Small workshops that glue round parts (caps, lenses, speaker frames, filter ends) still run the bead by hand. The bead varies, and the operator's wrist tires. They need a benchtop rotary dispensing machine: it turns the part through a set angle under a needle, lays the adhesive, stops, and clears the needle so that the part can be changed. The operator needs both hands for the parts, including at the moment the cycle starts.

Parts change several times a week, so the user must be able to set the needle's height, radius and lean without special tools. Those settings must survive a knock. Adhesive will drip on the work surface and must not run into the machine. If power fails or the operator stops the cycle, turning and dispensing must end and the needle must leave the part. The enclosure must stay safe to touch if a mains wire comes loose inside.

| Need | Target or limit |
|---|---|
| Volume | 200 machines a year |
| Bench space, with knobs and hoses but without mains cord and start control | 300 wide, 500 deep, 650 mm high at most |
| Mass | 12 kg at most |
| Part with fixture | 2 kg, 150 mm across, 100 mm tall above the shaft's end |
| Fixture interface | 8 mm bore, up to 15 mm deep, with set screw |
| Turning | 1 degree to three turns, in steps of 1 degree; 120 rpm reached within 0.2 s |
| Adhesive | 30 cc Luer lock syringe barrel, 25.4 mm outside, at up to 5 bar |
| Needle lean | Upright to 40 degrees, tip still able to reach the shaft's axis |
| Needle lift between parts | 40 mm at least |
| Settings hold against | 5 N m about the vertical; 3 N m against a change of lean |
| Supplies | 220 V AC, 75 W at most; compressed air at 5 to 7 bar through a 6 mm hose |

# The design

**What the part asks of the shaft**

The worst part is 2 kg with all its mass at the rim: 2 × 0.075² = 0.0113 kg m². Reaching 120 rpm (12.6 rad/s) in 0.2 s takes 0.0113 × 63 = 0.71 N m. If the weight sits off centre at the rim, it also bends the shaft with 20 N × 75 mm = 1.5 N m, and at full speed it pulls outward with 2 × 12.6² × 0.075 = 24 N.

**Turning: a belt between motor and spindle**

A NEMA 23 stepper straight under the part could turn it, but at its full 2.8 A it gives 1.2 N m at stall, only 1.7 times the need, and each full step would be 1.8 degrees, coarser than the 1 degree asked. I use a 3 to 1 belt from 20 to 60 teeth. A full step is then 0.6 degrees, and the driver can be set to 1.5 A, which leaves (1.5/2.8)² = 29 percent of the winding heat. The spindle gets 1.1 N m running and 1.6 N m peak. At stall the motor gives 1.2 × 1.5/2.8 = 0.64 N m, which pulls the belt with 67 N at the 9.55 mm pitch radius. The belt may carry 120 N.

The spindle is stainless, 8 mm, in two 608 bearings 30 mm apart in one bore. At the upper one the off-centre weight gives 1.5 N m, its outward pull at half the part's height 24 N × 107 mm = 2.6 N m, and the belt's peak pull 56 N × 21.5 mm = 1.2 N m. If all act the same way, that is 5.3 N m: about 260 N on the upper bearing, far below a 608's static rating of 1,370 N, and about 105 MPa in the spindle, which yields from about 190 MPa. Belt preload and the notch at the pulley's shoulder come on top, so the spindle's fatigue has to be worked out. The stub stands 18 mm proud, of which the seal's lip takes 1.5 mm.

The drive hangs as one unit from an 8 mm plate under the deck. The motor slides 6 mm in slots, and its screws are reached through a floor hatch, so the belt is tensioned without lifting the deck. There is no encoder. An inductive switch sees the pulley's screw once a turn, for homing and to catch lost steps.

**Lowering the needle: air, since air is already there**

A motor and screw would need a second driver, and would leave the needle down when power fails. The adhesive needs compressed air anyway, so a 10 mm bore, 60 mm stroke cylinder moves the syringe. At 40 degrees of lean a 50 mm stroke would lift the needle only 50 × cos 40° = 38 mm. At 5 bar it gives 78.5 mm² × 0.5 MPa = 39 N down and 33 N up, against about 4 N of moving weight. Its valve has a spring return and is piped so that the slide rises without power. The syringe's valve is normally shut.

A 9 mm ball rail guides the slide. Of its 95 mm the runner takes 29 mm, which leaves 66 mm for the stroke. The cylinder sits high enough for the rod's lock nut to rise 63 mm before it meets it; 10 mm lower, the nut would end the lift after 53 mm. A stop screw meets a polyurethane bumper 30 mm from the rod's line, which at 7 bar puts 55 N × 30 mm = 1.7 N m on the rail. The rod drives the carriage through a bush that floats 0.4 mm sideways, so a small misalignment doesn't load the rod.

**Keeping a leaning needle over the axis**

A bridge over the deck would be stiff, but it would box in the part and the operator's hands. One column at the rear left leaves the front and right open. The difficulty is the lean: measured from the column's axis, the needle's tip is 150 mm away when upright and 218 mm away at 45 degrees. A fixed column could bring it to the spindle at only one lean. So the column stands on a foot with 100 mm of travel, which places it 148 to 222 mm from the spindle. Swivelling does the rest and also sets the bead's radius.

The column is steel tube, 24.94 mm outside and 19 mm inside. The head weighs about 12 N, and at 218 mm it bends the column with 2.6 N m, or 3 MPa. A solid bar would leave hoses and sensor leads hanging outside. Here they run up the bore as one 10 mm loom.

**Holding what the user has set**

*Swivel and height.* A slit block grips the column with two M5 screws. At 2 N m each they pull 4,000 N together. With friction of 0.15 on both jaws at 12.5 mm radius that holds 15 N m, less what it takes to close the slit. A slit collar below keeps the height while the block is loose. Its pin stops the arm both ways, so the loom can't wind up. Four M6 set screws hold the column in its socket; at 2 N m they give about 24 N m.

*Lean.* The tilt plate turns on a shoulder screw and is locked by a wing nut 53 mm away. 3 N m there is 57 N, which at 0.15 needs 380 N of clamping, or about 0.5 N m on the nut. A lock close to the pivot would need far more.

*Foot.* Its four M6 screws, at 2 N m each, press with 6,700 N in all. At 0.15 that holds 1,000 N along the slots.

**A deck that sheds glue**

The top plate is 12 mm aluminium. The foot's M6 screws engage it by 8.5 mm; in 1.5 mm sheet they would have one and a half threads. The loom turns under the column and leaves to the rear in a groove between foot plate and saddle, so the deck needs no hose opening at any foot position. At the spindle a PTFE wiper stands 1.5 mm above the deck. One corner screw would lie under the foot, so that corner is held from the rear wall through a small block.

**How 200 a year are made**

Castings and mouldings would need tools that this volume doesn't repay. The housing is 1.5 mm steel, punched, folded, welded and powder coated, which asks for constant thickness and flanges that a brake can reach. Panel, floor cover and fascia are laser cut. Plates and blocks are milled from 6061 and anodised, with most holes reachable in one clamping. Round pieces are turned.

**Power, air and controls**

A 24 V, 75 W supply feeds the driver (1 A), the valves (0.2 A) and the logic, some 30 W in all. Housing, panel and top plate each have an earth connection. A foot switch starts the cycle, which leaves both hands for the parts. A plain stop button wouldn't do in an emergency, so the panel has an emergency-stop button that latches, with a 30 mm red head on a ground printed yellow. Its direct opening contact cuts the driver and both valves, 1.2 A in all, while the logic stays alive. Releasing it moves nothing: the spindle homes only when the foot switch is next pressed. The regulator and gauge for the adhesive sit on a panel that leans back 30 degrees, with display and keys.

Three 4 mm hoses and two sensor leads plug into the rear wall, loop freely for the foot's travel, and arch from the column's cap to the head. I estimate a tightest bend of R12 at the lowest head position, to be tested.

**Assembly and service**

Floor units and panel go into the housing first. The deck is built on the bench with drive, foot, loom, column and head, then lowered on and screwed down. Motor, home switch and earth lead connect through the hatch. Valves are reached by lifting the deck.

**Check against the brief**

- Bench space: met in width, 268 mm over louvres and start plug. Depth is about 457 mm with the foot right back and height about 572 mm over the hoses; both depend on how the hoses lie, to be tested. The guard isn't in these figures and must keep within the same limits.
- Mass: estimated at 10 kg, which leaves 2 kg for guard, brake and spring; to be weighed with them.
- Part: met. The upright needle's tip can stand 119 mm above the shaft's end while down. The nearest obstacle at part height is 95 mm from the axis.
- Fixture: met, 16.5 mm of free stub.
- Turning: 0.71 N m needed, 1.1 N m available; angle and start-up to be tested with a full load.
- Adhesive: met for the barrel, which fits a 25.6 mm bore. 5 bar is within the regulator's range, but needs a supply somewhat above 5 bar; how far above is to be tested. With a supply of just 5 bar it's a miss: can every user supply more?
- Lean: met, 45 degrees with the tip pointing forward. The margin is thin when upright: the foot then stands 2.5 mm from its front stop. Pointing backward, it stays up to 23 mm off the axis.
- Lift: met, 60 mm along the slide. At 40 degrees of lean the needle still rises 60 × cos 40° = 46 mm.
- Setting: met, with ordinary hex keys for height and radius and the wing nut for lean.
- Holding: by calculation 15 N m about the vertical, against 5 N m asked, and 3 N m of lean with 0.5 N m on the wing nut; to be tested.
- Supplies: met, with some 30 W of load against 75 W, and an air inlet for 6 mm hose.
- Safe to touch: not shown yet. The painted floor cover has no earth connection of its own and needs a lead or toothed washers. Earth continuity to be tested.
- Drips: apart from screw holes, the deck is open only at the spindle, under the wiper; to be tested.
- Volume: folding, laser cutting, milling and turning suit 200 a year; not costed.
- Stop and power failure: missed in part. The adhesive is shut off, and the needle rises while air is present. Without air nothing holds the slide up; a spring must lift it against 4 N of weight and the seals' friction, at some cost in push downward. The spindle has no brake, so the part coasts to rest; how far is to be tested. It needs a brake that closes without power, whose torque and place have to be worked out.

Other weak spots: at 40 degrees the syringe seat's edge is only 1.5 mm higher than the tip of a short needle, so wide flat parts want a longer one. The slide is unguarded and pushes with 55 N at 7 bar. An interlocked clear guard must keep hands from the needle and the turning part; how it shuts while both hands hold parts has to be worked out.

**Open points**

The model that follows doesn't have these yet, and all hold up its release:

- For safety: guard, brake, lifting spring and the floor cover's earth connection.

design.py (build123d, millimetres) builds the pieces and their assembly, and ends with product, the parts list, where each made piece names the folder of its shop programs. Its other words: bodies: what moves as one, the first standing still; joins: how the copies of a body hold; joints: a tree, each at 0 in the pose drawn; after: joints that move first; holds_by: the pair that keeps a setting, or hand, or load; stops: copies that meet at the end of a range; couples: gears, screws, belts and cables; springs: their two ends; cables: drawn only; order: each copy with the way it comes from, and how far; show: about six seconds of the product at work; beside: lies by the product; carries: the load of its use; yearly: how many are made in a year; spec: the ratings, loads, sizes and flows of such a product; drives: what moves each axis; tools: tool points with their payload. Part 1 of 4:

FILE: design.py
"""Benchtop rotary dispenser: a stepper turns the work under a syringe that an air slide lowers."""
from collections import namedtuple
from math import acos, atan, cos, degrees, radians, sin, sqrt, tan

from build123d import *


UP, DOWN, LEFT, RIGHT, FRONT, REAR = (0, 0, 1), (0, 0, -1), (-1, 0, 0), (1, 0, 0), (0, -1, 0), (0, 1, 0)
ON_BASE = (Align.CENTER, Align.CENTER, Align.MIN)
LEAD_IN = 0.5

# Metric screws: pitch, clearance hole, counterbore, countersink (ISO 10642), clinch nut's hole
PITCH = {3: 0.5, 4: 0.7, 5: 0.8, 6: 1.0, 8: 1.25}
CLEARANCE = {3: 3.4, 4: 4.5, 5: 5.5, 6: 6.6}
COUNTERBORE = {3: 6.5, 4: 8, 5: 9.5, 6: 11}
COUNTERSINK = {3: 6.72, 5: 11.2}
CLINCH_HOLE = {3: 4.2, 4: 5.4, 5: 6.4}

Holes = namedtuple("Holes", "points up d depth through tap ream cbore csk", defaults=(True, 0, False, None, 0))


def drilled(d, points, up, depth):
    return Holes(points, up, d, depth)


def reamed(d, points, up, depth, through=True, cbore=None):
    return Holes(points, up, d, depth, through, ream=True, cbore=cbore)


def tapped(m, points, up, depth, through=False, cbore=None):
    return Holes(points, up, m, depth, through, tap=m, cbore=cbore)


def counterbored(m, points, up, depth, sunk):
    return Holes(points, up, CLEARANCE[m], depth, cbore=(COUNTERBORE[m], sunk))


def countersunk(m, points, up, depth):
    return Holes(points, up, CLEARANCE[m], depth, csk=COUNTERSINK[m])


def core_size(m):
    return round(m - PITCH[m], 1)


def drill_depth(holes):
    """Full depth of a blind hole: two pitches past the thread, one millimetre past the reamer."""
    return holes.depth + (2 * PITCH[holes.tap] if holes.tap else 1)


def at(point, up=UP, along=None):
    return Location(Plane(origin=point, x_dir=along, z_dir=up))


def spot(place, x=0, y=0, z=0):
    return (place * Pos(x, y, z)).position


def grid(x, y, z=0):
    return [(i * x, j * y, z) for j in (-1, 1) for i in (-1, 1)]


def ring_of(radius, angles, z=0):
    return [(radius * cos(radians(a)), radius * sin(radians(a)), z) for a in angles]


# ---- Housing: z = 0 is its underside, y = 0 the front edge of the top plate
WIDTH, DEPTH, CASE_H = 250, 300, 86
FOOT_H = 12
SHEET, BEND_R = 1.5, 1.5
FOLD = SHEET + BEND_R
NOSE_H, PANEL_LEAN = 22, 30
NOSE = round((CASE_H - NOSE_H) * tan(radians(PANEL_LEAN)))
LIP_H = 21
CORNER_GAP = 0.3  # the four corners are welded shut and dressed; they are drawn as folded, without beads
TOP_FLANGE, TOP_FLANGE_FROM = 22, 8
TAB_W, TAB_WAIST, TAB_L, RELIEF = 15, 9, 15, 1.5  # the flange behind the panel
LOUVRE_L, LOUVRE_W, LOUVRE_H = 52, 15, 4  # the tool's ends are bevelled, not round
LOUVRE_Z = 44
LOUVRE_Y = [82 + 30 * k for k in range(7)]
FEET = [(x, y) for y in (-21, 284) for x in (-111, 111)]
TOP_SCREWS = [(-113, 25), (113, 25), (113, 275)]
CORNER_AT, CORNER_BLOCK, CORNER_SPAN = (-89, 78), (26, 12, 14), 16  # the corner under the column's foot is screwed from the rear
# Floor and rear wall fittings
SUPPLY_AT, SUPPLY_SCREWS = (-65, 125), [(0, -27.5), (0, 27.5)]
DRIVER_AT, DRIVER_SCREWS = (38, 240), [(-56, 0), (56, 0)]
SLIDE_VALVE_AT, GLUE_VALVE_AT, DISTRIBUTOR_AT = (-61, 237), (-37, 237), (-86, 212)
VALVE_SCREWS = [(0, -15), (0, 15)]
EARTH_STUDS = {"inlet": (-90, 264), "supply": (-80, 46), "0V": (-64, 46), "panel": (-48, 46), "top plate": (-32, 46)}  # one conductor on each
TOP_EARTH_AT = (24, 36)
DUCT_AT, DUCT = (-2, 122), (25, 100, 25)
CLIP_Y, CLIP_Z, CLIP_REACH = (100, 190), 22, 4.6
INLET_AT, INLET_CUTOUT = (-102, 50), (27.5, 31.5)  # IEC 60320 C14 with fuse drawer
AIR_AT, AIR_HOLE = (85, 62), 14.2
EJECTOR_AT, EJECTOR_HOLE = (60, 62), 10.2
PEDAL_SOCKET_AT, REED_SOCKET_AT, PANEL_SOCKET_HOLE = (104, 15), (-54, 30), 12.2
UNIONS_AT, UNION_HOLE, UNION_ENDS = {name: (-72 + 18 * k, 54) for k, name in enumerate(("slide B", "slide A", "glue A"))}, 10.2, (-16, 9)
# Service hatch in the floor, for the drive and the board's plugs
FLOOR_HATCH_AT, FLOOR_HATCH, FLOOR_COVER, FLOOR_COVER_SCREWS = (59, 105), (94, 188), (120, 204), (53, 80)


def floor_points(centre, offsets):
    return [(centre[0] + x, centre[1] + y) for x, y, *_ in offsets]


SUPPLY_FLOOR = floor_points(SUPPLY_AT, SUPPLY_SCREWS)  # the supply allows 3 mm of screw inside it
M3_FLOOR = [p for c in (SLIDE_VALVE_AT, GLUE_VALVE_AT, DISTRIBUTOR_AT) for p in floor_points(c, VALVE_SCREWS)]
M4_FLOOR = FEET + floor_points(DRIVER_AT, DRIVER_SCREWS)
FLOOR_COVER_HOLES = floor_points(FLOOR_HATCH_AT, grid(*FLOOR_COVER_SCREWS))
FLOOR_HOLES = [(CLEARANCE[3], SUPPLY_FLOOR + M3_FLOOR), (CLINCH_HOLE[4], M4_FLOOR + FLOOR_COVER_HOLES), (4, list(EARTH_STUDS.values()))]
REAR_HOLES = [(AIR_HOLE, AIR_AT), (EJECTOR_HOLE, EJECTOR_AT), (CLEARANCE[5], CORNER_AT), *[(PANEL_SOCKET_HOLE, p) for p in (PEDAL_SOCKET_AT, REED_SOCKET_AT)],
              *[(UNION_HOLE, p) for p in UNIONS_AT.values()]]

# ---- Front panel: x across, y up the slope, z out of its face
SLOPE = Plane((0, -NOSE, NOSE_H), RIGHT, (0, -cos(radians(PANEL_LEAN)), sin(radians(PANEL_LEAN))))
PANEL_W, PANEL_H, PANEL_T, PANEL_GAP = 246, 73, 3, 0.5
TAB_DEPTH = PANEL_T + FOLD
TAB_TOP = (CASE_H - FOLD - NOSE_H + TAB_DEPTH * sin(radians(PANEL_LEAN))) / cos(radians(PANEL_LEAN))
PANEL_SCREWS = [(x, y) for y in (7, 67) for x in (-116, 116)]
ROCKER_AT, ROCKER_HOLE, ROCKER_KEY = (-103, 37), 20.2, (3.2, 11.3)  # the keyway's width and reach, under the bezel
REGULATOR_AT, REGULATOR_HOLE = (-66, 37), 30.4
GAUGE_AT, GAUGE_HOLE = (-17, 37), 41.4
STOP_AT, STOP_HOLE = (17.5, 13), 16.2  # the panel is printed yellow round the button, which isn't drawn
PANEL_EARTH_AT = (-92, 13)  # flush stud
FASCIA_AT, FASCIA_SIZE, FASCIA_T = (68, 47), (86, 38), 1
WINDOW_AT, WINDOW_SIZE = (68, 51.5), (59, 15)
KEYS, KEY_HOLE = [(38 + 15 * k, 35.5) for k in range(5)], 11.2
SWITCH_X = [51.5, 71.5, 91.5]
LAMPS, LAMP_HOLE = [(x, 21) for x in SWITCH_X], 8
TOGGLES, TOGGLE_HOLE = [(x, 9) for x in SWITCH_X], 6.2
# Controller board
BOARD_AT, BOARD_SIZE, BOARD_T, BOARD_DEPTH = (68, 41.5), (82, 50), 1.6, 10
STANDOFFS = [(x, y) for y in (44, 62) for x in (31, 105)]
SOCKET_ROW = 27.5
LOWER_ROW = 20.5
BOARD_SOCKETS = {"power": (35, SOCKET_ROW, 3), "glue valve": (46.5, SOCKET_ROW, 2), "slide valve": (56.5, SOCKET_ROW, 2), "slide down": (66.5, SOCKET_ROW, 2),
                 "slide up": (76.5, SOCKET_ROW, 2), "driver": (89, SOCKET_ROW, 4), "pedal": (101, SOCKET_ROW, 2), "toggles": (38, LOWER_ROW, 4), "home": (101, LOWER_ROW, 3)}

# ---- Top plate and spindle
TOP_T = 12
DECK = FOOT_H + CASE_H + TOP_T
SPINDLE_AT, SPINDLE_D, SPINDLE_PROUD = (50, 87), 8, 18
# Spindle drive: z = 0 is the underside of the drive plate, on the spindle's axis
SEAL_D, SEAL_H, SEAL_LIP, SEAL_PRESS, SPINDLE_WAY = 14, 4, 1.5, 0.08, 11  # the wiper's lip stands above the deck, and the hole under it is too wide for glue to bridge
DRIVE_T, PILLAR_H, PILLAR_D, PILLAR_SPIGOT = 8, 19, 12, (8, 2)
DRIVE_Z = FOOT_H + CASE_H - PILLAR_H - DRIVE_T
DRIVE_CORNERS = [(-44, -30, 8), (44, -30, 8), (44, 109, 8), (-44, 109, 8)]
PILLARS = [(x, y) for y in (-22, 100) for x in (-36, 36)]
BELT_CENTRES, BELT_TAKE_UP, BELT_W, BELT_T = 75.6, 6, 6, 0.8  # a belt of 276
MOTOR_TEETH, SPINDLE_TEETH, TOOTH_PITCH, PITCH_LINE = 20, 60, 3, 0.38  # 3GT: it may pull 120 N, and the motor's stall is 67 N
PULLEY_Z, PULLEY_HUB, PULLEY_SCREW_L = DRIVE_T + 1.5, 7, 12
HOME_SIZE, HOME_FACE, HOME_SCREWS = (24, 8, 8), -21, (-33, -40)  # it senses the head of the spindle pulley's screw, 1.5 away
NUT_BAR = (10, 58, 6)
MOTOR_SIDE, MOTOR_L, MOTOR_PILOT, MOTOR_HOLES, MOTOR_SHAFT = 57, 56, 38.1, 47.14, 6.35  # NEMA 23
MOTOR_SCREWS = [(x, y + BELT_CENTRES) for x, y, _ in grid(MOTOR_HOLES / 2, MOTOR_HOLES / 2)]
BEARING_D, BEARING_W, BEARING_GAP = 22, 7, 23  # 608
CARTRIDGE_D, CARTRIDGE_FLANGE, CARTRIDGE_SPIGOT, CARTRIDGE_LIP = 30, (47, 6), (26, 3), (18, 3)
UPPER_BEARING = CARTRIDGE_SPIGOT[1] - BEARING_W
LOWER_BEARING = UPPER_BEARING - BEARING_GAP - BEARING_W
CARTRIDGE_SCREWS = ring_of(19.5, (45, 135, 225, 315))
OUTER_SPACER, INNER_SPACER, NUT_SPACER = (18.5, 21.9, BEARING_GAP), (8.1, 12, BEARING_GAP), (8.1, 12, 4)
SPINDLE_COLLAR, SPINDLE_END, SPINDLE_RELIEF = 11.5, -49, (6.4, -37.7, -35.2)
SPINDLE_TOP = DECK + SPINDLE_PROUD - DRIVE_Z
SPINDLE_FLAT = 0.5
SPINDLE_FLATS = [(PULLEY_Z + 0.5, PULLEY_Z + 6.5), (SPINDLE_TOP - 11, SPINDLE_TOP - 3)]

# ---- Column foot and column: x = y = 0 on the column's axis
COLUMN_AT, COLUMN_D, COLUMN_BORE, COLUMN_PLAY, COLUMN_TOP = (-69, 225), 25, 19, 0.06, 437
FOOT_PLATE, FOOT_TRAVEL, FOOT_SLOT_X, FOOT_SLOT_L, FOOT_SUNK = (108, 146, 10), 100, 45, 120, 6.5
FOOT_SCREWS = grid(FOOT_SLOT_X, (FOOT_SLOT_L - FOOT_TRAVEL) / 2)  # the column goes from 148 to 222 off the spindle; the needle is 150 from it when plumb, 218 at full tilt
# The loom of three hoses and two leads comes down the column and leaves at the rear, between foot plate and saddle, over a closed deck
LOOM_D, LOOM_BEND, LOOM_GROOVE_W, FOOT_GROOVE, SADDLE_GROOVE = 10.2, 16, 12, 8, 5
SADDLE, SADDLE_SCREWS, SADDLE_SUNK = (66, 96, 12), (19, 39), 6.8
SADDLE_RECESS, SOCKET_SPIGOT_L, SOCKET_FLOOR = (24, 3), 2.7, 3  # a spigot centres the socket in the saddle; the column fits the socket alone, and stands on its floor
SOCKET_D, SOCKET_H, SOCKET_FLANGE, SOCKET_EDGE, SOCKET_BLEND, SOCKET_CHAMFER = 40, 48, (60, 10), 3, 4, 2
SOCKET_SCREWS = ring_of(18, (45, 135, 225, 315))
SOCKET_SET_ANGLES, SOCKET_SET_L, SOCKET_SET_Z = (180, 225), (10, 8), (18, 36)
SADDLE_Z = DECK + FOOT_PLATE[2]
SOCKET_Z = SADDLE_Z + SADDLE[2]
COLUMN_L = COLUMN_TOP - SOCKET_Z - SOCKET_FLOOR
CAP_SEAT, CAP_FLANGE, CAP_BORE, CAP_PRESS = (19.5, 8), (28, 4), 14, 0.1  # acetal, pressed in: it stops the clamp and carries the grommet
GROMMET_RIM, GROMMET_RECESS = (18, 2), 18.4  # the grommet grips the loom, so that nothing slides in the column
COLLAR_D, COLLAR_H = 38, 14
COLLAR_PINCH_X, COLLAR_SEAT = -15.3, 6  # the collar is slit, with a pinch screw from the rear
STOP_PIN, STOP_PIN_SUNK = (5, 20), 5  # the arm meets this pin both ways, so the loom can't wind up
STOP_PIN_PRESS = 0.02  # its hole is reamed under size, since the arm also pushes the pin along its axis
CLAMP_LEFT, CLAMP_RIGHT, CLAMP_W, CLAMP_H, CLAMP_SLIT = -27, 30, 36, 38, 1.5
CLAMP_Z = COLUMN_TOP - CLAMP_H
PINCH_X, PINCH_Z, PINCH_SUNK = -20, (7, 31), 5.5
ARM_SCREWS, ARM_SUNK = [(y, z) for z in (6, 32) for y in (-8, 8)], 5.5
DOWEL_D, DOWEL_L = 4, 12
ARM_DOWELS = [(y, CLAMP_H / 2) for y in (-8, 8)]
ARM_T, ARM_FRONT, ARM_H, ARM_NOSE = 10, -111, 64, (18, 16)
PIVOT_Y, PIVOT_Z = -64, -7  # from the column's axis and the clamp's underside
TILT, TILT_RANGE, LOCK_R = 22, 45, 53
LOCK_AT = (PIVOT_Y - LOCK_R * sin(radians(TILT_RANGE)), PIVOT_Z + LOCK_R * cos(radians(TILT_RANGE)))
TILT_SPACER, SPACER_SPIGOT, SPACER_SEAT, SPACER_PRESS = (15, 3), (11, 3), 3.2, 0.04  # each is pressed into the arm
SPACER_BORE = 8.1  # plated and pressed in, it still clears the pivot screw's shoulder

# ---- Head: x along the pivot from the tilt plate's right face, y across the slide, z up the slide
TILT_T, TILT_R, TILT_REAR, TILT_BOTTOM = 12, 66, 12, -50
PIVOT_D, PIVOT_L, PIVOT_THREAD, WAVE_GAP = 8, 16, 9, 0.7  # shoulder screw, seated in the arm; a wave washer takes up the end play
PIVOT_HEAD = PIVOT_L - SPACER_SEAT - TILT_SPACER[1] - TILT_T
HEAD_CLIP_AT, BRANCH_D, LOOM_CLIP = (-7, TILT_REAR, 62), 7, (8, 1, 9.5)  # P-clip round the lower port's hose and the reed leads: width, thickness, screw to loop
LOCK_RECESS, LOCK_RECESS_OVER = (10.3, 4.5), 1.5
SLIDE_Y, STROKE = -18, 60
BLOCK_T, BLOCK_FRONT, BLOCK_REAR, BLOCK_H = 29, -58, -4, 30
BLOCK_TOP = TILT_BOTTOM + BLOCK_H
BLOCK_SCREWS, BLOCK_DOWELS, BLOCK_SUNK = [(-51, -42), (-37, -28)], [(-51, -28), (-37, -42)], 5.5
NOTCH_X, NOTCH_Y, NOTCH_Z, NOTCH_R = 13.5, -30, -45.5, 3
ROD_X, ROD_D, ROD_END = 7, 4, -131
RUNNER_X, RUNNER_Z, RUNNER_SUNK = 21, -35, 4.2  # MGN9C
RUNNER_SCREWS = [(SLIDE_Y + y, RUNNER_Z + z) for y, z, _ in grid(7.5, 5)]
BUMPER_AT, BUMPER_D, BUMPER_H = (19, -46), 20, 9
PLATE_T, PLATE_W, SCREW_SPAN = 8, 30, 15
SCREW_Y = (-SCREW_SPAN / 2, SCREW_SPAN / 2)
CARRIAGE_X, CARRIAGE_Z, CARRIAGE_L = 31, -120, 113
CARRIAGE_ROWS = [82.5 - 12.5 * k for k in range(6)]
RAIL_Z, RAIL_L, RAIL_GROOVE = 7.5, 95, (9.1, 1)  # the groove lines up the 9 mm rail
RAIL_HOLES = [7.5 + 20 * k for k in range(5)]
STOP_BRACKET_X, STOP_BRACKET_FRONT, STOP_BRACKET_T = (-17, 9), -36, 8
STOP_SCREW_AT = (BUMPER_AT[0] - CARRIAGE_X, BUMPER_AT[1] - SLIDE_Y)
ROD_BRACKET_T, ROD_BRACKET_NOSE = 5, (7, 10)
ROD_BUSH, ROD_BUSH_FLANGE, ROD_FLOAT = (4.1, 6), (10, 1), (0.4, 0.1)  # the nuts clamp the bush, which floats in the bracket: across, along
SYRINGE_PLATE_X, SYRINGE_PLATE_Z, SYRINGE_PLATE_L = CARRIAGE_X + PLATE_T, -123, 100
SYRINGE_PLATE_ROWS, SYRINGE_PLATE_SUNK = [CARRIAGE_Z + z - SYRINGE_PLATE_Z for z in (CARRIAGE_ROWS[0], CARRIAGE_ROWS[2])], 4.3
HOLDER_T, HOLDER_ROWS = 10, (76, 94.5)
BARREL_X, BARREL_D, BARREL_BORE, BARREL_L = 23, 25.4, 22.6, 111  # from the syringe plate's face; shoulder to flange
HOLDER_L, HOLDER_W, HOLDER_R, HOLDER_BORE = 45, 32, 12, 25.6
SEAT_L, SEAT_W, SEAT_R, SEAT_HOLE, SEAT_LEAD = 39, 24, 3, 11.2, 2.1  # the lead-in takes all the lean that the clamp's bore allows
THUMB_HEAD, THUMB_NECK, THUMB_L = (8, 7), (5.5, 2.5), 8
THUMB_TIP, THUMB_TIP_STEM = (3, 2), (2, 2)  # the nylon tip passes the thread's core; the neck seats before steel can reach the barrel
ADAPTER_TURN, NEEDLE_L = 45, 22
FILL, FILL_RANGE = 80, (1.5, 85.1)  # height of the syringe's piston: as drawn, empty, and against the adapter

# ---- Pedal, beside the machine
PEDAL_AT, PEDAL_SIZE, PEDAL_PIVOT, PEDAL_SWING = (197, 39), (68, 95), (36, 16), 3

# ---- Where the assemblies stand
BASE = Pos(0, 0, FOOT_H)
FLOOR = FOOT_H + SHEET
PANEL = BASE * Location(SLOPE)
DRIVE = Pos(*SPINDLE_AT, DRIVE_Z)
MOTOR = DRIVE * Pos(0, BELT_CENTRES)
COLUMN = Pos(*COLUMN_AT)
CLAMP = COLUMN * Pos(0, 0, CLAMP_Z)
HEAD = CLAMP * Pos(CLAMP_RIGHT + ARM_T + TILT_SPACER[1] + TILT_T, PIVOT_Y, PIVOT_Z) * Rot(-TILT, 0, 0)
CYLINDER = HEAD * Pos(ROD_X, SLIDE_Y, NOTCH_Z)
CARRIAGE = HEAD * Pos(CARRIAGE_X, SLIDE_Y, CARRIAGE_Z)
STOP_BRACKET = CARRIAGE * Pos(0, 0, CARRIAGE_L)
SYRINGE_PLATE = HEAD * Pos(SYRINGE_PLATE_X, SLIDE_Y, SYRINGE_PLATE_Z)
HOLDER = SYRINGE_PLATE * Pos(PLATE_T, 0, HOLDER_ROWS[0])
BARREL = SYRINGE_PLATE * Pos(PLATE_T + BARREL_X)
PEDAL = Pos(*PEDAL_AT)


def on_rear(x, z):
    return at((x, DEPTH, FOOT_H + z), REAR, LEFT)


# ---- Sketches and features that the pieces share
def outline(corners):
    """A polygon; a third number rounds that corner."""
    with BuildSketch() as sketch:
        area = sum(a[0] * b[1] - b[0] * a[1] for a, b in zip(corners, corners[1:] + corners[:1]))
        Polygon(*[c[:2] for c in (corners if area > 0 else corners[::-1])], align=None)
        for x, y, r in (c for c in corners if len(c) > 2):
            fillet(sketch.vertices().sort_by_distance((x, y, 0))[0], r)
    return sketch.sketch


def rectangle(length, width, radius):
    return [(-length / 2, -width / 2, radius), (length / 2, -width / 2, radius), (length / 2, width / 2, radius), (-length / 2, width / 2, radius)]


def section(profile):
    """The half section (radius, z) of a round piece."""
    return Plane.XZ * outline(profile)


def slot(centre, length, width):
    """A slot along y; length lies between the centres of its ends."""
    with BuildSketch() as sketch:
        with Locations(centre):
            SlotCenterToCenter(length, width, rotation=90)
    return sketch.sketch


def bore(point, up, d, depth):
    with Locations(at(point, up)):
        Cylinder(d / 2, depth, align=(Align.CENTER, Align.CENTER, Align.MAX), mode=Mode.SUBTRACT)


def boss(point, up, d, height):
    with Locations(at(point, up)):
        Cylinder(d / 2, height, align=ON_BASE)


def hexagon(across, z, height):
    with BuildSketch(Plane.XY.offset(z)) as sketch:
        RegularPolygon(across / 2, 6, major_radius=False)
    extrude(sketch.sketch, height)


def block(x, y, z, mode=Mode.ADD):
    """A box between the pairs of coordinates."""
    with Locations((sum(x) / 2, sum(y) / 2, sum(z) / 2)):
        Box(x[1] - x[0], y[1] - y[0], z[1] - z[0], mode=mode)


def dowel_holes(points, up):
    return reamed(DOWEL_D, points, up, DOWEL_L / 2, through=False)


def cut_holes(table):
    for holes in table:
        for point in holes.points:
            bore(point, holes.up, holes.d, holes.depth)
            if not holes.through:
                bore(point, holes.up, core_size(holes.tap) if holes.tap else holes.d - 0.2, drill_depth(holes))
            if holes.cbore:
                bore(point, holes.up, *holes.cbore)
            if holes.csk:
                with Locations(at(point, holes.up)):
                    Cone(holes.d / 2, holes.csk / 2, (holes.csk - holes.d) / 2, align=(Align.CENTER, Align.CENTER, Align.MAX), mode=Mode.SUBTRACT)


def fold(corner, along, outward, onward, length):
    """A quarter bend of the housing's sheet about the line from corner."""
    plane = Plane(corner, outward, Vector(outward).cross(Vector(onward)))
    with BuildSketch(plane) as sketch:
        Circle(FOLD)
        Circle(BEND_R, mode=Mode.SUBTRACT)
        Rectangle(FOLD, FOLD, align=Align.MIN, mode=Mode.INTERSECT)
    extrude(sketch.sketch, length, dir=along)


# ---- Made pieces: base
def on_slope(s, depth):
    point = SLOPE.from_local_coords((0, s, -depth))
    return point.Y, point.Z


REAR_INSIDE = DEPTH - SHEET - CORNER_GAP
END_WALL = WIDTH / 2 - SHEET - CORNER_GAP
SIDE_WALL = [(DEPTH, FOLD), (DEPTH, CASE_H - FOLD), on_slope(TAB_TOP, TAB_DEPTH), on_slope(0, TAB_DEPTH), on_slope(0, TAB_DEPTH + 1),
             on_slope(-RELIEF, TAB_DEPTH + 1), on_slope(-RELIEF, RELIEF * tan(radians(PANEL_LEAN))), (-NOSE, FOLD)]
TAB = [(FOLD, 0), (TAB_W, 0), (TAB_W, TAB_L), (TAB_WAIST, TAB_L), (TAB_WAIST, TAB_TOP - TAB_L), (TAB_W, TAB_TOP - TAB_L), (TAB_W, TAB_TOP), (FOLD, TAB_TOP)]


def make_louvre():
    """The hood, standing on z = 0 and open toward -y."""
    with BuildPart() as hood:
        extrude(Plane.XZ.offset(LOUVRE_W / 2) * outline([(-LOUVRE_L / 2, 0), (LOUVRE_L / 2, 0), (LOUVRE_L / 2 - LOUVRE_H, LOUVRE_H), (LOUVRE_H - LOUVRE_L / 2, LOUVRE_H)]), -LOUVRE_W)
        extrude(Plane.YZ * outline([(-LOUVRE_W / 2, 0), (LOUVRE_W / 2, 0), (-LOUVRE_W / 2, LOUVRE_H)]), LOUVRE_L / 2, both=True, mode=Mode.INTERSECT)
    return hood.part


def make_housing():
    side, flat = WIDTH / 2, WIDTH / 2 - FOLD
    hood = make_louvre()
    with BuildPart() as part:
        # Right half: floor, side wall, top flange, panel flange, front lip and rear wall
        block((0, flat), (FOLD - NOSE, DEPTH - FOLD), (0, SHEET))
        fold((flat, FOLD - NOSE, FOLD), REAR, RIGHT, DOWN, DEPTH + NOSE - 2 * FOLD)
        extrude(Plane.YZ.offset(side - SHEET) * outline(SIDE_WALL), SHEET)
        fold((flat, TOP_FLANGE_FROM, CASE_H - FOLD), REAR, RIGHT, UP, REAR_INSIDE - TOP_FLANGE_FROM)
        block((side - TOP_FLANGE, flat), (TOP_FLANGE_FROM, REAR_INSIDE), (CASE_H - SHEET, CASE_H))
        fold((flat, *on_slope(0, TAB_DEPTH)), SLOPE.y_dir, RIGHT, SLOPE.z_dir, TAB_TOP)
        extrude(SLOPE.offset(-PANEL_T) * outline([(side - x, s) for x, s in TAB]), -SHEET)
        fold((0, FOLD - NOSE, FOLD), RIGHT, FRONT, DOWN, flat)
        block((0, END_WALL), (-NOSE, SHEET - NOSE), (FOLD, LIP_H))
        fold((0, DEPTH - FOLD, FOLD), RIGHT, REAR, DOWN, flat)
        block((0, END_WALL), (DEPTH - SHEET, DEPTH), (FOLD, CASE_H - FOLD))
        block((0, side - TOP_FLANGE), (DEPTH - SHEET, DEPTH), (FOLD, CASE_H))
        for y in LOUVRE_Y:
            add(at((side, y, LOUVRE_Z), RIGHT, UP) * hood)
            add(at((side - SHEET, y, LOUVRE_Z), RIGHT, UP) * hood, mode=Mode.SUBTRACT)
        mirror(about=Plane.YZ)
        for d, points in FLOOR_HOLES:
            cut_holes([drilled(d, [(*p, 0) for p in points], DOWN, SHEET)])
        cut_holes([drilled(CLINCH_HOLE[5], [(*p, CASE_H) for p in TOP_SCREWS], UP, SHEET),
                   drilled(CLINCH_HOLE[4], [SLOPE.from_local_coords((*p, -PANEL_T)) for p in PANEL_SCREWS], SLOPE.z_dir, SHEET),
                   *[drilled(d, [(x, DEPTH, z)], REAR, SHEET) for d, (x, z) in REAR_HOLES]])
        with Locations((INLET_AT[0], DEPTH, INLET_AT[1])):
            Box(INLET_CUTOUT[0], 2 * SHEET, INLET_CUTOUT[1], mode=Mode.SUBTRACT)
        with Locations(FLOOR_HATCH_AT):
            Box(*FLOOR_HATCH, 2 * SHEET, mode=Mode.SUBTRACT)
    return part.part


def make_floor_cover():
    with BuildPart() as part:
        with BuildSketch():
            RectangleRounded(*FLOOR_COVER, 3)
            with Locations(*grid(*FLOOR_COVER_SCREWS)):
                Circle(CLEARANCE[4] / 2, mode=Mode.SUBTRACT)
        extrude(amount=SHEET)
    return part.part


def make_front_panel():
    with BuildPart() as part:
        with BuildSketch():
            with Locations((0, PANEL_GAP + PANEL_H / 2)):
                RectangleRounded(PANEL_W, PANEL_H, 1.5)
            for d, points in ((CLEARANCE[4], PANEL_SCREWS), (ROCKER_HOLE, [ROCKER_AT]), (REGULATOR_HOLE, [REGULATOR_AT]), (GAUGE_HOLE, [GAUGE_AT]), (STOP_HOLE, [STOP_AT]),
                              (KEY_HOLE, KEYS), (LAMP_HOLE, LAMPS), (TOGGLE_HOLE, TOGGLES), (CLINCH_HOLE[3], STANDOFFS), (4, [PANEL_EARTH_AT])):
                with Locations(*points):
                    Circle(d / 2, mode=Mode.SUBTRACT)
            with Locations(WINDOW_AT):
                RectangleRounded(*WINDOW_SIZE, 1, mode=Mode.SUBTRACT)
            with Locations(ROCKER_AT):
                RectangleRounded(*ROCKER_KEY[::-1], 0.3, align=(Align.MIN, Align.CENTER), mode=Mode.SUBTRACT)
        extrude(amount=PANEL_T)
    return part.part


def make_fascia():
    with BuildPart() as part:
        with BuildSketch():
            RectangleRounded(*FASCIA_SIZE, 1.5)
            with Locations(*[Vector(p) - Vector(FASCIA_AT) for p in KEYS]):
                Circle(KEY_HOLE / 2, mode=Mode.SUBTRACT)
            with Locations(Vector(WINDOW_AT) - Vector(FASCIA_AT)):
                RectangleRounded(*WINDOW_SIZE, 1, mode=Mode.SUBTRACT)
        extrude(amount=FASCIA_T)
    return part.part


def make_controller_board():
    with BuildPart() as part:
        with BuildSketch():
            Rectangle(*BOARD_SIZE)
            with Locations(*[Vector(p) - Vector(BOARD_AT) for p in STANDOFFS]):
                Circle(3.2 / 2, mode=Mode.SUBTRACT)
        extrude(amount=BOARD_T)
    return part.part


TOP_CORNERS = [(-WIDTH / 2, 0, 2), (WIDTH / 2, 0, 2), (WIDTH / 2, DEPTH, 2), (-WIDTH / 2, DEPTH, 2)]
CORNER_BLOCK_AT = (CORNER_AT[0], DEPTH - SHEET - CORNER_BLOCK[1] / 2)
CORNER_SCREWS = [(x, 0, -CORNER_BLOCK[2]) for x in (-CORNER_SPAN / 2, CORNER_SPAN / 2)]
TOP_PLATE_HOLES = [
    countersunk(5, [(*p, TOP_T) for p in TOP_SCREWS], UP, TOP_T),
    tapped(6, [(*p, TOP_T) for p in floor_points(COLUMN_AT, FOOT_SCREWS)], UP, TOP_T, through=True),
    Holes([(*SPINDLE_AT, TOP_T)], UP, SPINDLE_WAY, TOP_T, cbore=(SEAL_D, SEAL_H)),
    tapped(4, [(*p, 0) for p in floor_points(SPINDLE_AT, PILLARS)], DOWN, 9.1, cbore=(PILLAR_SPIGOT[0], PILLAR_SPIGOT[1] + 0.2)),
    tapped(4, [(*p, 0) for p in (TOP_EARTH_AT, *floor_points(CORNER_BLOCK_AT, CORNER_SCREWS))], DOWN, 8)]


def make_top_plate():
    with BuildPart() as part:
        extrude(outline(TOP_CORNERS), TOP_T)
        chamfer(part.edges().group_by(Axis.Z)[-1], LEAD_IN)
        cut_holes(TOP_PLATE_HOLES)
    return part.part


CORNER_BLOCK_CORNERS = rectangle(*CORNER_BLOCK[:2], 1)
CORNER_BLOCK_HOLES = [drilled(CLEARANCE[4], CORNER_SCREWS, DOWN, CORNER_BLOCK[2]),
                      tapped(5, [(0, CORNER_BLOCK[1] / 2, CORNER_AT[1] - CASE_H)], REAR, CORNER_BLOCK[1], through=True)]


def make_corner_block():
    with BuildPart() as part:
        extrude(outline(CORNER_BLOCK_CORNERS), -CORNER_BLOCK[2])
        cut_holes(CORNER_BLOCK_HOLES)
    return part.part


# ---- Made pieces: spindle drive
MOTOR_SLOT = MOTOR_PILOT + 0.4
DRIVE_PLATE_HOLES = [
    Holes([(0, 0, 0)], DOWN, CARTRIDGE_LIP[0], DRIVE_T, cbore=CARTRIDGE_SPIGOT),
    tapped(4, CARTRIDGE_SCREWS, DOWN, DRIVE_T, through=True),
    Holes([(*p, DRIVE_T) for p in PILLARS], UP, CLEARANCE[4], DRIVE_T, cbore=(PILLAR_SPIGOT[0], PILLAR_SPIGOT[1] + 0.2)),
    tapped(3, [(x, 0, 0) for x in HOME_SCREWS], DOWN, DRIVE_T, through=True)]


def make_drive_plate():
    with BuildPart() as part:
        extrude(outline(DRIVE_CORNERS), DRIVE_T)
        for centre, width in [((0, BELT_CENTRES), MOTOR_SLOT), *[(p, CLEARANCE[4]) for p in MOTOR_SCREWS]]:
            extrude(slot(centre, BELT_TAKE_UP, width), DRIVE_T, mode=Mode.SUBTRACT)
        cut_holes(DRIVE_PLATE_HOLES)
    return part.part


NUT_BAR_CORNERS = rectangle(*NUT_BAR[:2], 2)
NUT_BAR_HOLES = [tapped(4, [(0, y, NUT_BAR[2]) for y in (-MOTOR_HOLES / 2, MOTOR_HOLES / 2)], UP, NUT_BAR[2], through=True)]


def make_motor_nut_bar():
    with BuildPart() as part:
        extrude(outline(NUT_BAR_CORNERS), NUT_BAR[2])
        cut_holes(NUT_BAR_HOLES)
    return part.part


SPIGOT_PLAY = 0.04
PILLAR_OUTSIDE = [((PILLAR_SPIGOT[0] - SPIGOT_PLAY) / 2 - 0.3, -PILLAR_SPIGOT[1]), ((PILLAR_SPIGOT[0] - SPIGOT_PLAY) / 2, 0.3 - PILLAR_SPIGOT[1]),
                  ((PILLAR_SPIGOT[0] - SPIGOT_PLAY) / 2, 0), (PILLAR_D / 2, 0)]
PILLAR_OUTSIDE += [(r, PILLAR_H - z) for r, z in PILLAR_OUTSIDE[::-1]]


def make_pillar():
    with BuildPart() as part:
        revolve(section([(CLEARANCE[4] / 2, PILLAR_OUTSIDE[0][1]), *PILLAR_OUTSIDE, (CLEARANCE[4] / 2, PILLAR_OUTSIDE[-1][1])]), Axis.Z)
    return part.part


CARTRIDGE_END = LOWER_BEARING - CARTRIDGE_LIP[1]
CARTRIDGE_OUTSIDE = [(CARTRIDGE_D / 2 - LEAD_IN, CARTRIDGE_END), (CARTRIDGE_D / 2, CARTRIDGE_END + LEAD_IN), (CARTRIDGE_D / 2, -CARTRIDGE_FLANGE[1]),
                     (CARTRIDGE_FLANGE[0] / 2, -CARTRIDGE_FLANGE[1]), (CARTRIDGE_FLANGE[0] / 2, 0), ((CARTRIDGE_SPIGOT[0] - SPIGOT_PLAY) / 2, 0),
                     ((CARTRIDGE_SPIGOT[0] - SPIGOT_PLAY) / 2, CARTRIDGE_SPIGOT[1] - LEAD_IN), ((CARTRIDGE_SPIGOT[0] - SPIGOT_PLAY) / 2 - LEAD_IN, CARTRIDGE_SPIGOT[1])]
CARTRIDGE_INSIDE = [(BEARING_D / 2 + LEAD_IN, CARTRIDGE_SPIGOT[1]), (BEARING_D / 2, CARTRIDGE_SPIGOT[1] - LEAD_IN), (BEARING_D / 2, LOWER_BEARING),
                    (CARTRIDGE_LIP[0] / 2, LOWER_BEARING), (CARTRIDGE_LIP[0] / 2, CARTRIDGE_END)]
CARTRIDGE_HOLES = [drilled(CLEARANCE[4], CARTRIDGE_SCREWS, UP, CARTRIDGE_FLANGE[1])]


def make_bearing_housing():
    with BuildPart() as part:
        revolve(section(CARTRIDGE_OUTSIDE + CARTRIDGE_INSIDE), Axis.Z)
        cut_holes(CARTRIDGE_HOLES)
    return part.part


def make_ring(inside, outside, height):
    with BuildPart() as part:
        with BuildSketch():
            Circle(outside / 2)
            Circle(inside / 2, mode=Mode.SUBTRACT)
        extrude(amount=height)
    return part.part


def make_outer_spacer():
    return make_ring(*OUTER_SPACER)


def make_inner_spacer():
    return make_ring(*INNER_SPACER)


def make_nut_spacer():
    return make_ring(*NUT_SPACER)


def spindle_profile(stock=0):
    """From the M8 end up to the stub that takes the fixture (8 h6); stock is left on the journals for grinding."""
    r, (relief, relief_from, relief_to) = SPINDLE_D / 2, SPINDLE_RELIEF
    return [(r - 0.9, SPINDLE_END), (r, SPINDLE_END + 0.9), (r, relief_from), (relief / 2, relief_from), (relief / 2, relief_to), (r + stock, relief_to),
            (r + stock, CARTRIDGE_SPIGOT[1]), (SPINDLE_COLLAR / 2, CARTRIDGE_SPIGOT[1]), (SPINDLE_COLLAR / 2, PULLEY_Z), (r + stock, PULLEY_Z),
            (r + stock, SPINDLE_TOP - LEAD_IN - stock), (r - LEAD_IN, SPINDLE_TOP)]


def make_spindle():
    with BuildPart() as part:
        revolve(section([(0, SPINDLE_END), *spindle_profile(), (0, SPINDLE_TOP)]), Axis.Z)
        for span in SPINDLE_FLATS:  # for the set screws of pulley and fixture
            block((-SPINDLE_D, SPINDLE_FLAT - SPINDLE_D / 2), (-SPINDLE_D, SPINDLE_D), span, Mode.SUBTRACT)
    return part.part


# ---- Made pieces: column
FOOT_CORNERS = rectangle(*FOOT_PLATE[:2], 1.5)
FOOT_PLATE_HOLES = [tapped(6, grid(*SADDLE_SCREWS, FOOT_PLATE[2]), UP, FOOT_PLATE[2], through=True)]


def foot_slot(x, width):
    """The shanks of the M6 screws end the travel."""
    return Pos(0, 0, FOOT_PLATE[2]) * slot((x, 0), FOOT_SLOT_L - CLEARANCE[6] + 6, width)


def loom_groove(plate):
    """From the column's axis out through the plate's rear edge."""
    return slot((0, plate[1] / 4), plate[1] / 2, LOOM_GROOVE_W)


def make_foot_plate():
    with BuildPart() as part:
        extrude(outline(FOOT_CORNERS), FOOT_PLATE[2])
        chamfer(part.edges().group_by(Axis.Z)[-1], LEAD_IN)
        for x in (-FOOT_SLOT_X, FOOT_SLOT_X):
            extrude(foot_slot(x, CLEARANCE[6]), -FOOT_PLATE[2], mode=Mode.SUBTRACT)
            extrude(foot_slot(x, COUNTERBORE[6]), -FOOT_SUNK, mode=Mode.SUBTRACT)
        extrude(Pos(0, 0, FOOT_PLATE[2]) * loom_groove(FOOT_PLATE), -FOOT_GROOVE, mode=Mode.SUBTRACT)
        cut_holes(FOOT_PLATE_HOLES)
    return part.part


SADDLE_CORNERS = rectangle(*SADDLE[:2], 1.5)
SADDLE_HOLES = [counterbored(6, grid(*SADDLE_SCREWS, SADDLE[2]), UP, SADDLE[2], SADDLE_SUNK), counterbored(5, SOCKET_SCREWS, DOWN, SADDLE[2], SADDLE_SUNK),
                Holes([(0, 0, SADDLE[2])], UP, COLUMN_BORE, SADDLE[2], cbore=SADDLE_RECESS)]


def make_saddle():
    with BuildPart() as part:
        extrude(outline(SADDLE_CORNERS), SADDLE[2])
        chamfer(part.edges().group_by(Axis.Z)[-1], LEAD_IN)
        cut_holes(SADDLE_HOLES)
        chamfer(part.faces().sort_by(Axis.Z)[-1].inner_wires().sort_by(SortBy.LENGTH)[-1].edges(), LEAD_IN)
        extrude(loom_groove(SADDLE), SADDLE_GROOVE, mode=Mode.SUBTRACT)
    return part.part


def column_seat(height):
    """The bore that the column slides in, from the top down."""
    r = COLUMN_D / 2
    return [(r + LEAD_IN, height), (r, height - LEAD_IN), (r, LEAD_IN), (r + LEAD_IN, 0)]


SOCKET_SPIGOT_R = (SADDLE_RECESS[0] - SPIGOT_PLAY) / 2
SOCKET_UNDERSIDE = [(SOCKET_SPIGOT_R - LEAD_IN, -SOCKET_SPIGOT_L), (SOCKET_SPIGOT_R, LEAD_IN - SOCKET_SPIGOT_L), (SOCKET_SPIGOT_R, 0)]
SOCKET_OUTSIDE = [(SOCKET_FLANGE[0] / 2, 0), (SOCKET_FLANGE[0] / 2, SOCKET_FLANGE[1], SOCKET_EDGE), (SOCKET_D / 2, SOCKET_FLANGE[1], SOCKET_BLEND),
                  (SOCKET_D / 2, SOCKET_H - SOCKET_CHAMFER), (SOCKET_D / 2 - SOCKET_CHAMFER, SOCKET_H)]
SOCKET_INSIDE = [*column_seat(SOCKET_H)[:2], (COLUMN_D / 2, SOCKET_FLOOR), (COLUMN_BORE / 2, SOCKET_FLOOR), (COLUMN_BORE / 2, -SOCKET_SPIGOT_L)]
SOCKET_HOLES = [tapped(5, SOCKET_SCREWS, DOWN, 8),
                *[tapped(6, [ring_of(SOCKET_D / 2, [a], z)[0] for z in SOCKET_SET_Z], ring_of(1, [a])[0], (SOCKET_D - COLUMN_D) / 2 + 1, through=True) for a in SOCKET_SET_ANGLES]]


def make_socket():
    with BuildPart() as part:
        revolve(section(SOCKET_UNDERSIDE + SOCKET_OUTSIDE + SOCKET_INSIDE), Axis.Z)
        cut_holes(SOCKET_HOLES)
    return part.part


def make_column():
    r = (COLUMN_D - COLUMN_PLAY) / 2
    with BuildPart() as part:
        revolve(section([(COLUMN_BORE / 2, 0), (r - LEAD_IN, 0), (r, LEAD_IN), (r, COLUMN_L - LEAD_IN), (r - LEAD_IN, COLUMN_L), (COLUMN_BORE / 2, COLUMN_L)]), Axis.Z)
        bore((0, 0, COLUMN_L), UP, CAP_SEAT[0], CAP_SEAT[1] + 1)
    return part.part


CAP_OUTSIDE = [((CAP_SEAT[0] + CAP_PRESS) / 2 - LEAD_IN, -CAP_SEAT[1]), ((CAP_SEAT[0] + CAP_PRESS) / 2, 1 - CAP_SEAT[1]), ((CAP_SEAT[0] + CAP_PRESS) / 2, 0),
               (CAP_FLANGE[0] / 2, 0), (CAP_FLANGE[0] / 2, CAP_FLANGE[1] - LEAD_IN), (CAP_FLANGE[0] / 2 - LEAD_IN, CAP_FLANGE[1])]
GROMMET_Z = CAP_FLANGE[1] - GROMMET_RIM[1]
CAP_INSIDE = [(GROMMET_RECESS / 2, CAP_FLANGE[1]), (GROMMET_RECESS / 2, GROMMET_Z), (CAP_BORE / 2 + LEAD_IN, GROMMET_Z), (CAP_BORE / 2, GROMMET_Z - LEAD_IN), (CAP_BORE / 2, -CAP_SEAT[1])]


def make_column_cap():
    with BuildPart() as part:
        revolve(section(CAP_OUTSIDE + CAP_INSIDE), Axis.Z)
    return part.part


COLLAR_OUTSIDE = [(COLLAR_D / 2 - 1, 0), (COLLAR_D / 2, 1), (COLLAR_D / 2, COLLAR_H - LEAD_IN), (COLLAR_D / 2 - LEAD_IN, COLLAR_H)]
COLLAR_HOLES = [counterbored(3, [(COLLAR_PINCH_X, COLLAR_D / 2, COLLAR_H / 2)], REAR, COLLAR_D / 2, COLLAR_D / 2 - COLLAR_SEAT),
                tapped(3, [(COLLAR_PINCH_X, 0, COLLAR_H / 2)], REAR, COLLAR_H, through=True),
                reamed(STOP_PIN[0] - STOP_PIN_PRESS, [(0, COLLAR_D / 2, COLLAR_H / 2)], REAR, (COLLAR_D - COLUMN_D) / 2 + 1)]
PIN_REACH = COLLAR_D / 2 - STOP_PIN_SUNK + STOP_PIN[1] - LEAD_IN
SWIVEL_FREE = 180 - degrees(atan(STOP_PIN[0] / 2 / PIN_REACH) + acos(CLAMP_RIGHT / sqrt(PIN_REACH ** 2 + (STOP_PIN[0] / 2) ** 2)))
SWIVEL_RANGE = [round(side * SWIVEL_FREE - 90, 1) for side in (-1, 1)]


def make_collar():
    with BuildPart() as part:
        revolve(section(COLLAR_OUTSIDE + column_seat(COLLAR_H)), Axis.Z)
        block((-COLLAR_D / 2, 0), (-CLAMP_SLIT / 2, CLAMP_SLIT / 2), (0, COLLAR_H), Mode.SUBTRACT)
        cut_holes(COLLAR_HOLES)
    return part.part


CLAMP_CORNERS = [(CLAMP_LEFT, -CLAMP_W / 2, 2), (CLAMP_RIGHT, -CLAMP_W / 2), (CLAMP_RIGHT, CLAMP_W / 2), (CLAMP_LEFT, CLAMP_W / 2, 2)]
CLAMP_HOLES = [counterbored(5, [(PINCH_X, -CLAMP_W / 2, z) for z in PINCH_Z], FRONT, CLAMP_W / 2, PINCH_SUNK),
               tapped(5, [(PINCH_X, CLAMP_W / 2, z) for z in PINCH_Z], REAR, CLAMP_W / 2, through=True),
               tapped(5, [(CLAMP_RIGHT, y, z) for y, z in ARM_SCREWS], RIGHT, 13), dowel_holes([(CLAMP_RIGHT, *p) for p in ARM_DOWELS], RIGHT)]


def make_clamp_block():
    with BuildPart() as part:
        extrude(outline(CLAMP_CORNERS), CLAMP_H)
        revolve(section([(0, 0), (0, CLAMP_H), *column_seat(CLAMP_H)]), Axis.Z, mode=Mode.SUBTRACT)
        block((CLAMP_LEFT, 0), (-CLAMP_SLIT / 2, CLAMP_SLIT / 2), (0, CLAMP_H), Mode.SUBTRACT)
        cut_holes(CLAMP_HOLES)
    return part.part


ARM_CORNERS = [(ARM_FRONT + ARM_NOSE[0], CLAMP_H - ARM_H, 6), (CLAMP_W / 2, CLAMP_H - ARM_H, 1.5), (CLAMP_W / 2, CLAMP_H, 1.5), (ARM_FRONT, CLAMP_H, 6), (ARM_FRONT, CLAMP_H - ARM_NOSE[1], 6)]
ARM_HOLES = [counterbored(5, [(ARM_T, y, z) for y, z in ARM_SCREWS], RIGHT, ARM_T, ARM_SUNK),
             tapped(6, [(ARM_T, PIVOT_Y, PIVOT_Z)], RIGHT, ARM_T, through=True, cbore=(SPACER_SPIGOT[0], SPACER_SEAT)),
             Holes([(ARM_T, *LOCK_AT)], RIGHT, CLEARANCE[6], ARM_T, cbore=(SPACER_SPIGOT[0], SPACER_SEAT)), dowel_holes([(0, *p) for p in ARM_DOWELS], LEFT)]


def make_arm():
    with BuildPart() as part:
        extrude(Plane.YZ * outline(ARM_CORNERS), ARM_T)
        cut_holes(ARM_HOLES)
    return part.part


SPIGOT_R = (SPACER_SPIGOT[0] + SPACER_PRESS) / 2
TILT_SPACER_OUTSIDE = [(SPIGOT_R - 0.3, -SPACER_SPIGOT[1]), (SPIGOT_R, LEAD_IN - SPACER_SPIGOT[1]), (SPIGOT_R, 0), (TILT_SPACER[0] / 2, 0), (TILT_SPACER[0] / 2, TILT_SPACER[1])]
TILT_SPACER_INSIDE = [(SPACER_BORE / 2 + LEAD_IN, TILT_SPACER[1]), (SPACER_BORE / 2, TILT_SPACER[1] - LEAD_IN), (SPACER_BORE / 2, -SPACER_SPIGOT[1])]

def make_tilt_spacer():
    with BuildPart() as part:
        revolve(section(TILT_SPACER_OUTSIDE + TILT_SPACER_INSIDE), Axis.Z)
    return part.part


# ---- Made pieces: head
def tilt_outline():
    with BuildSketch(Plane.YZ) as sketch:
        with BuildLine():
            Polyline((-TILT_R, 0), (-TILT_R, TILT_BOTTOM), (TILT_REAR, TILT_BOTTOM), (TILT_REAR, TILT_R), (0, TILT_R))
            CenterArc((0, 0), TILT_R, 90, 90)
        make_face()
    return sketch.sketch


def lock_slot(width, over):
    """The curved slot of the lock bolt, running on by over degrees at each end."""
    with BuildSketch(Plane.YZ) as sketch:
        with BuildLine(mode=Mode.PRIVATE) as line:
            CenterArc((0, 0), LOCK_R, 90 - over, 2 * (TILT_RANGE + over))
        SlotArc(line.edge(), width)
    return sketch.sketch


LOCK_SLOT_OVER = -degrees((CLEARANCE[6] - 6) / 2 / LOCK_R)
TILT_PLATE_HOLES = [reamed(PIVOT_D, [(0, 0, 0)], RIGHT, TILT_T, cbore=(17, WAVE_GAP - PIVOT_HEAD)),
                    reamed(DOWEL_D, [(0, *p) for p in BLOCK_DOWELS], RIGHT, TILT_T),
                    counterbored(5, [(-TILT_T, *p) for p in BLOCK_SCREWS], LEFT, TILT_T, BLOCK_SUNK), tapped(3, [HEAD_CLIP_AT], REAR, 7)]


def make_tilt_plate():
    with BuildPart() as part:
        extrude(tilt_outline(), TILT_T, dir=LEFT)
        extrude(lock_slot(CLEARANCE[6], LOCK_SLOT_OVER), TILT_T, dir=LEFT, mode=Mode.SUBTRACT)
        extrude(lock_slot(LOCK_RECESS[0], LOCK_RECESS_OVER), LOCK_RECESS[1], dir=LEFT, mode=Mode.SUBTRACT)
        cut_holes(TILT_PLATE_HOLES)
    return part.part


BLOCK_CORNERS = [(BLOCK_FRONT, TILT_BOTTOM), (BLOCK_REAR, TILT_BOTTOM), (BLOCK_REAR, BLOCK_TOP), (BLOCK_FRONT, BLOCK_TOP)]
RUNNER_STEP = SLIDE_Y - 10  # the runner's side bears on it
SLIDE_BLOCK_HOLES = [tapped(5, [(0, *p) for p in BLOCK_SCREWS], LEFT, 11), dowel_holes([(0, *p) for p in BLOCK_DOWELS], LEFT),
                     counterbored(3, [(NOTCH_X, *p) for p in RUNNER_SCREWS], LEFT, RUNNER_X - NOTCH_X, RUNNER_SUNK),
                     tapped(5, [(*BUMPER_AT, BLOCK_TOP)], UP, 8), drilled(8.2, [(ROD_X, SLIDE_Y, TILT_BOTTOM)], DOWN, NOTCH_Z - TILT_BOTTOM)]


def make_slide_block():
    with BuildPart() as part:
        extrude(Plane.YZ * outline(BLOCK_CORNERS), BLOCK_T)
        block((RUNNER_X, BLOCK_T), (RUNNER_STEP, BLOCK_REAR), (TILT_BOTTOM, BLOCK_TOP), Mode.SUBTRACT)
        extrude(Plane.YZ * outline([(NOTCH_Y, NOTCH_Z, NOTCH_R), (BLOCK_REAR, NOTCH_Z), (BLOCK_REAR, BLOCK_TOP), (NOTCH_Y, BLOCK_TOP)]), NOTCH_X, mode=Mode.SUBTRACT)
        cut_holes(SLIDE_BLOCK_HOLES)
    return part.part


def strip(length):
    return [(-PLATE_W / 2, 0), (PLATE_W / 2, 0), (PLATE_W / 2, length), (-PLATE_W / 2, length)]


CARRIAGE_HOLES = [tapped(3, [(0, 0, RAIL_Z + z) for z in RAIL_HOLES], LEFT, PLATE_T, through=True),
                  tapped(4, [(-RAIL_GROOVE[1], y, z) for z in CARRIAGE_ROWS for y in SCREW_Y], LEFT, PLATE_T + RAIL_GROOVE[1], through=True),
                  tapped(3, [(PLATE_T / 2, y, CARRIAGE_L) for y in SCREW_Y], UP, 9), tapped(3, [(PLATE_T / 2, y, 0) for y in SCREW_Y], DOWN, 9)]


def make_carriage():
    with BuildPart() as part:
        extrude(Plane.YZ.offset(-RAIL_GROOVE[1]) * outline(strip(CARRIAGE_L)), PLATE_T + RAIL_GROOVE[1])
        block((-RAIL_GROOVE[1], 0), (-RAIL_GROOVE[0] / 2, RAIL_GROOVE[0] / 2), (0, CARRIAGE_L), Mode.SUBTRACT)
        cut_holes(CARRIAGE_HOLES)
    return part.part


STOP_BRACKET_CORNERS = [(STOP_BRACKET_X[0], STOP_BRACKET_FRONT, 1.5), (STOP_BRACKET_X[1], STOP_BRACKET_FRONT, 1.5), (STOP_BRACKET_X[1], PLATE_W / 2, 1.5), (STOP_BRACKET_X[0], PLATE_W / 2, 1.5)]
STOP_BRACKET_HOLES = [countersunk(3, [(PLATE_T / 2, y, STOP_BRACKET_T) for y in SCREW_Y], UP, STOP_BRACKET_T), tapped(5, [(*STOP_SCREW_AT, STOP_BRACKET_T)], UP, STOP_BRACKET_T, through=True)]


def make_stop_bracket():
    with BuildPart() as part:
        extrude(outline(STOP_BRACKET_CORNERS), STOP_BRACKET_T)
        cut_holes(STOP_BRACKET_HOLES)
    return part.part


ROD_AT = ROD_X - CARRIAGE_X
ROD_BRACKET_CORNERS = [(PLATE_T, -PLATE_W / 2), (PLATE_T, PLATE_W / 2), (0, PLATE_W / 2, 6),
                       (ROD_AT - ROD_BRACKET_NOSE[0], ROD_BRACKET_NOSE[1], 3), (ROD_AT - ROD_BRACKET_NOSE[0], -ROD_BRACKET_NOSE[1], 3), (0, -PLATE_W / 2, 6)]
ROD_BRACKET_HOLES = [countersunk(3, [(PLATE_T / 2, y, -ROD_BRACKET_T) for y in SCREW_Y], DOWN, ROD_BRACKET_T), drilled(ROD_BUSH[1] + 2 * ROD_FLOAT[0], [(ROD_AT, 0, -ROD_BRACKET_T)], DOWN, ROD_BRACKET_T)]


def make_rod_bracket():
    with BuildPart() as part:
        extrude(outline(ROD_BRACKET_CORNERS), -ROD_BRACKET_T)
        cut_holes(ROD_BRACKET_HOLES)
    return part.part


ROD_BUSH_END = -ROD_BRACKET_T - ROD_FLOAT[1]
ROD_BUSH_OUTSIDE = [(ROD_BUSH[1] / 2 - 0.3, ROD_BUSH_END), (ROD_BUSH[1] / 2, ROD_BUSH_END + 0.3), (ROD_BUSH[1] / 2, 0), (ROD_BUSH_FLANGE[0] / 2, 0), (ROD_BUSH_FLANGE[0] / 2, ROD_BUSH_FLANGE[1])]


def make_rod_bush():
    with BuildPart() as part:
        revolve(section([(ROD_BUSH[0] / 2, ROD_BUSH_END), *ROD_BUSH_OUTSIDE, (ROD_BUSH[0] / 2, ROD_BUSH_FLANGE[1])]), Axis.Z)
    return part.part


SYRINGE_PLATE_HOLES = [counterbored(4, [(PLATE_T, y, z) for z in SYRINGE_PLATE_ROWS for y in SCREW_Y], RIGHT, PLATE_T, SYRINGE_PLATE_SUNK),
                       counterbored(4, [(0, y, z) for z in HOLDER_ROWS for y in SCREW_Y], LEFT, PLATE_T, SYRINGE_PLATE_SUNK),
                       reamed(DOWEL_D, [(PLATE_T, 0, z) for z in HOLDER_ROWS], RIGHT, PLATE_T),
                       tapped(3, [(PLATE_T / 2, y, 0) for y in SCREW_Y], DOWN, 9), dowel_holes([(PLATE_T / 2, 0, 0)], DOWN)]


def make_syringe_plate():
    with BuildPart() as part:
        extrude(Plane.YZ * outline(strip(SYRINGE_PLATE_L)), PLATE_T)
        cut_holes(SYRINGE_PLATE_HOLES)
    return part.part


HOLDER_CORNERS = [(0, -HOLDER_W / 2), (HOLDER_L, -HOLDER_W / 2, HOLDER_R), (HOLDER_L, HOLDER_W / 2, HOLDER_R), (0, HOLDER_W / 2)]
BARREL_CLAMP_HOLES = [tapped(4, [(0, y, 0) for y in SCREW_Y], LEFT, 7.5), dowel_holes([(0, 0, 0)], LEFT),
                      tapped(4, [(HOLDER_L, 0, 0)], RIGHT, HOLDER_L - BARREL_X - HOLDER_BORE / 2 + 1, through=True)]


def make_barrel_clamp():
    with BuildPart() as part:
        extrude(outline(HOLDER_CORNERS), HOLDER_T / 2, both=True)
        bore((BARREL_X, 0, HOLDER_T / 2), UP, HOLDER_BORE, HOLDER_T)  # 30 cc barrel
        chamfer(part.edges().filter_by(GeomType.CIRCLE).filter_by(lambda e: e.radius > HOLDER_R + 0.1), LEAD_IN)
        cut_holes(BARREL_CLAMP_HOLES)
    return part.part


SEAT_CORNERS = [(0, -SEAT_W / 2), (SEAT_L, -SEAT_W / 2, SEAT_R), (SEAT_L, SEAT_W / 2, SEAT_R), (0, SEAT_W / 2)]
BARREL_SEAT_HOLES = [countersunk(3, [(PLATE_T / 2, y, -HOLDER_T) for y in SCREW_Y], DOWN, HOLDER_T), reamed(DOWEL_D, [(PLATE_T / 2, 0, -HOLDER_T)], DOWN, HOLDER_T),
                     Holes([(PLATE_T + BARREL_X, 0, 0)], UP, SEAT_HOLE, HOLDER_T, csk=SEAT_HOLE + 2 * SEAT_LEAD)]  # Luer lock collar


def make_barrel_seat():
    with BuildPart() as part:
        extrude(outline(SEAT_CORNERS), -HOLDER_T)
        cut_holes(BARREL_SEAT_HOLES)
    return part.part


# ---- Standard parts
KEY_SIZE = {3: 2.5, 4: 3, 5: 4, 6: 5}
NUT_FLATS = {3: 5.5, 4: 7, 5: 8, 6: 10, 8: 13}
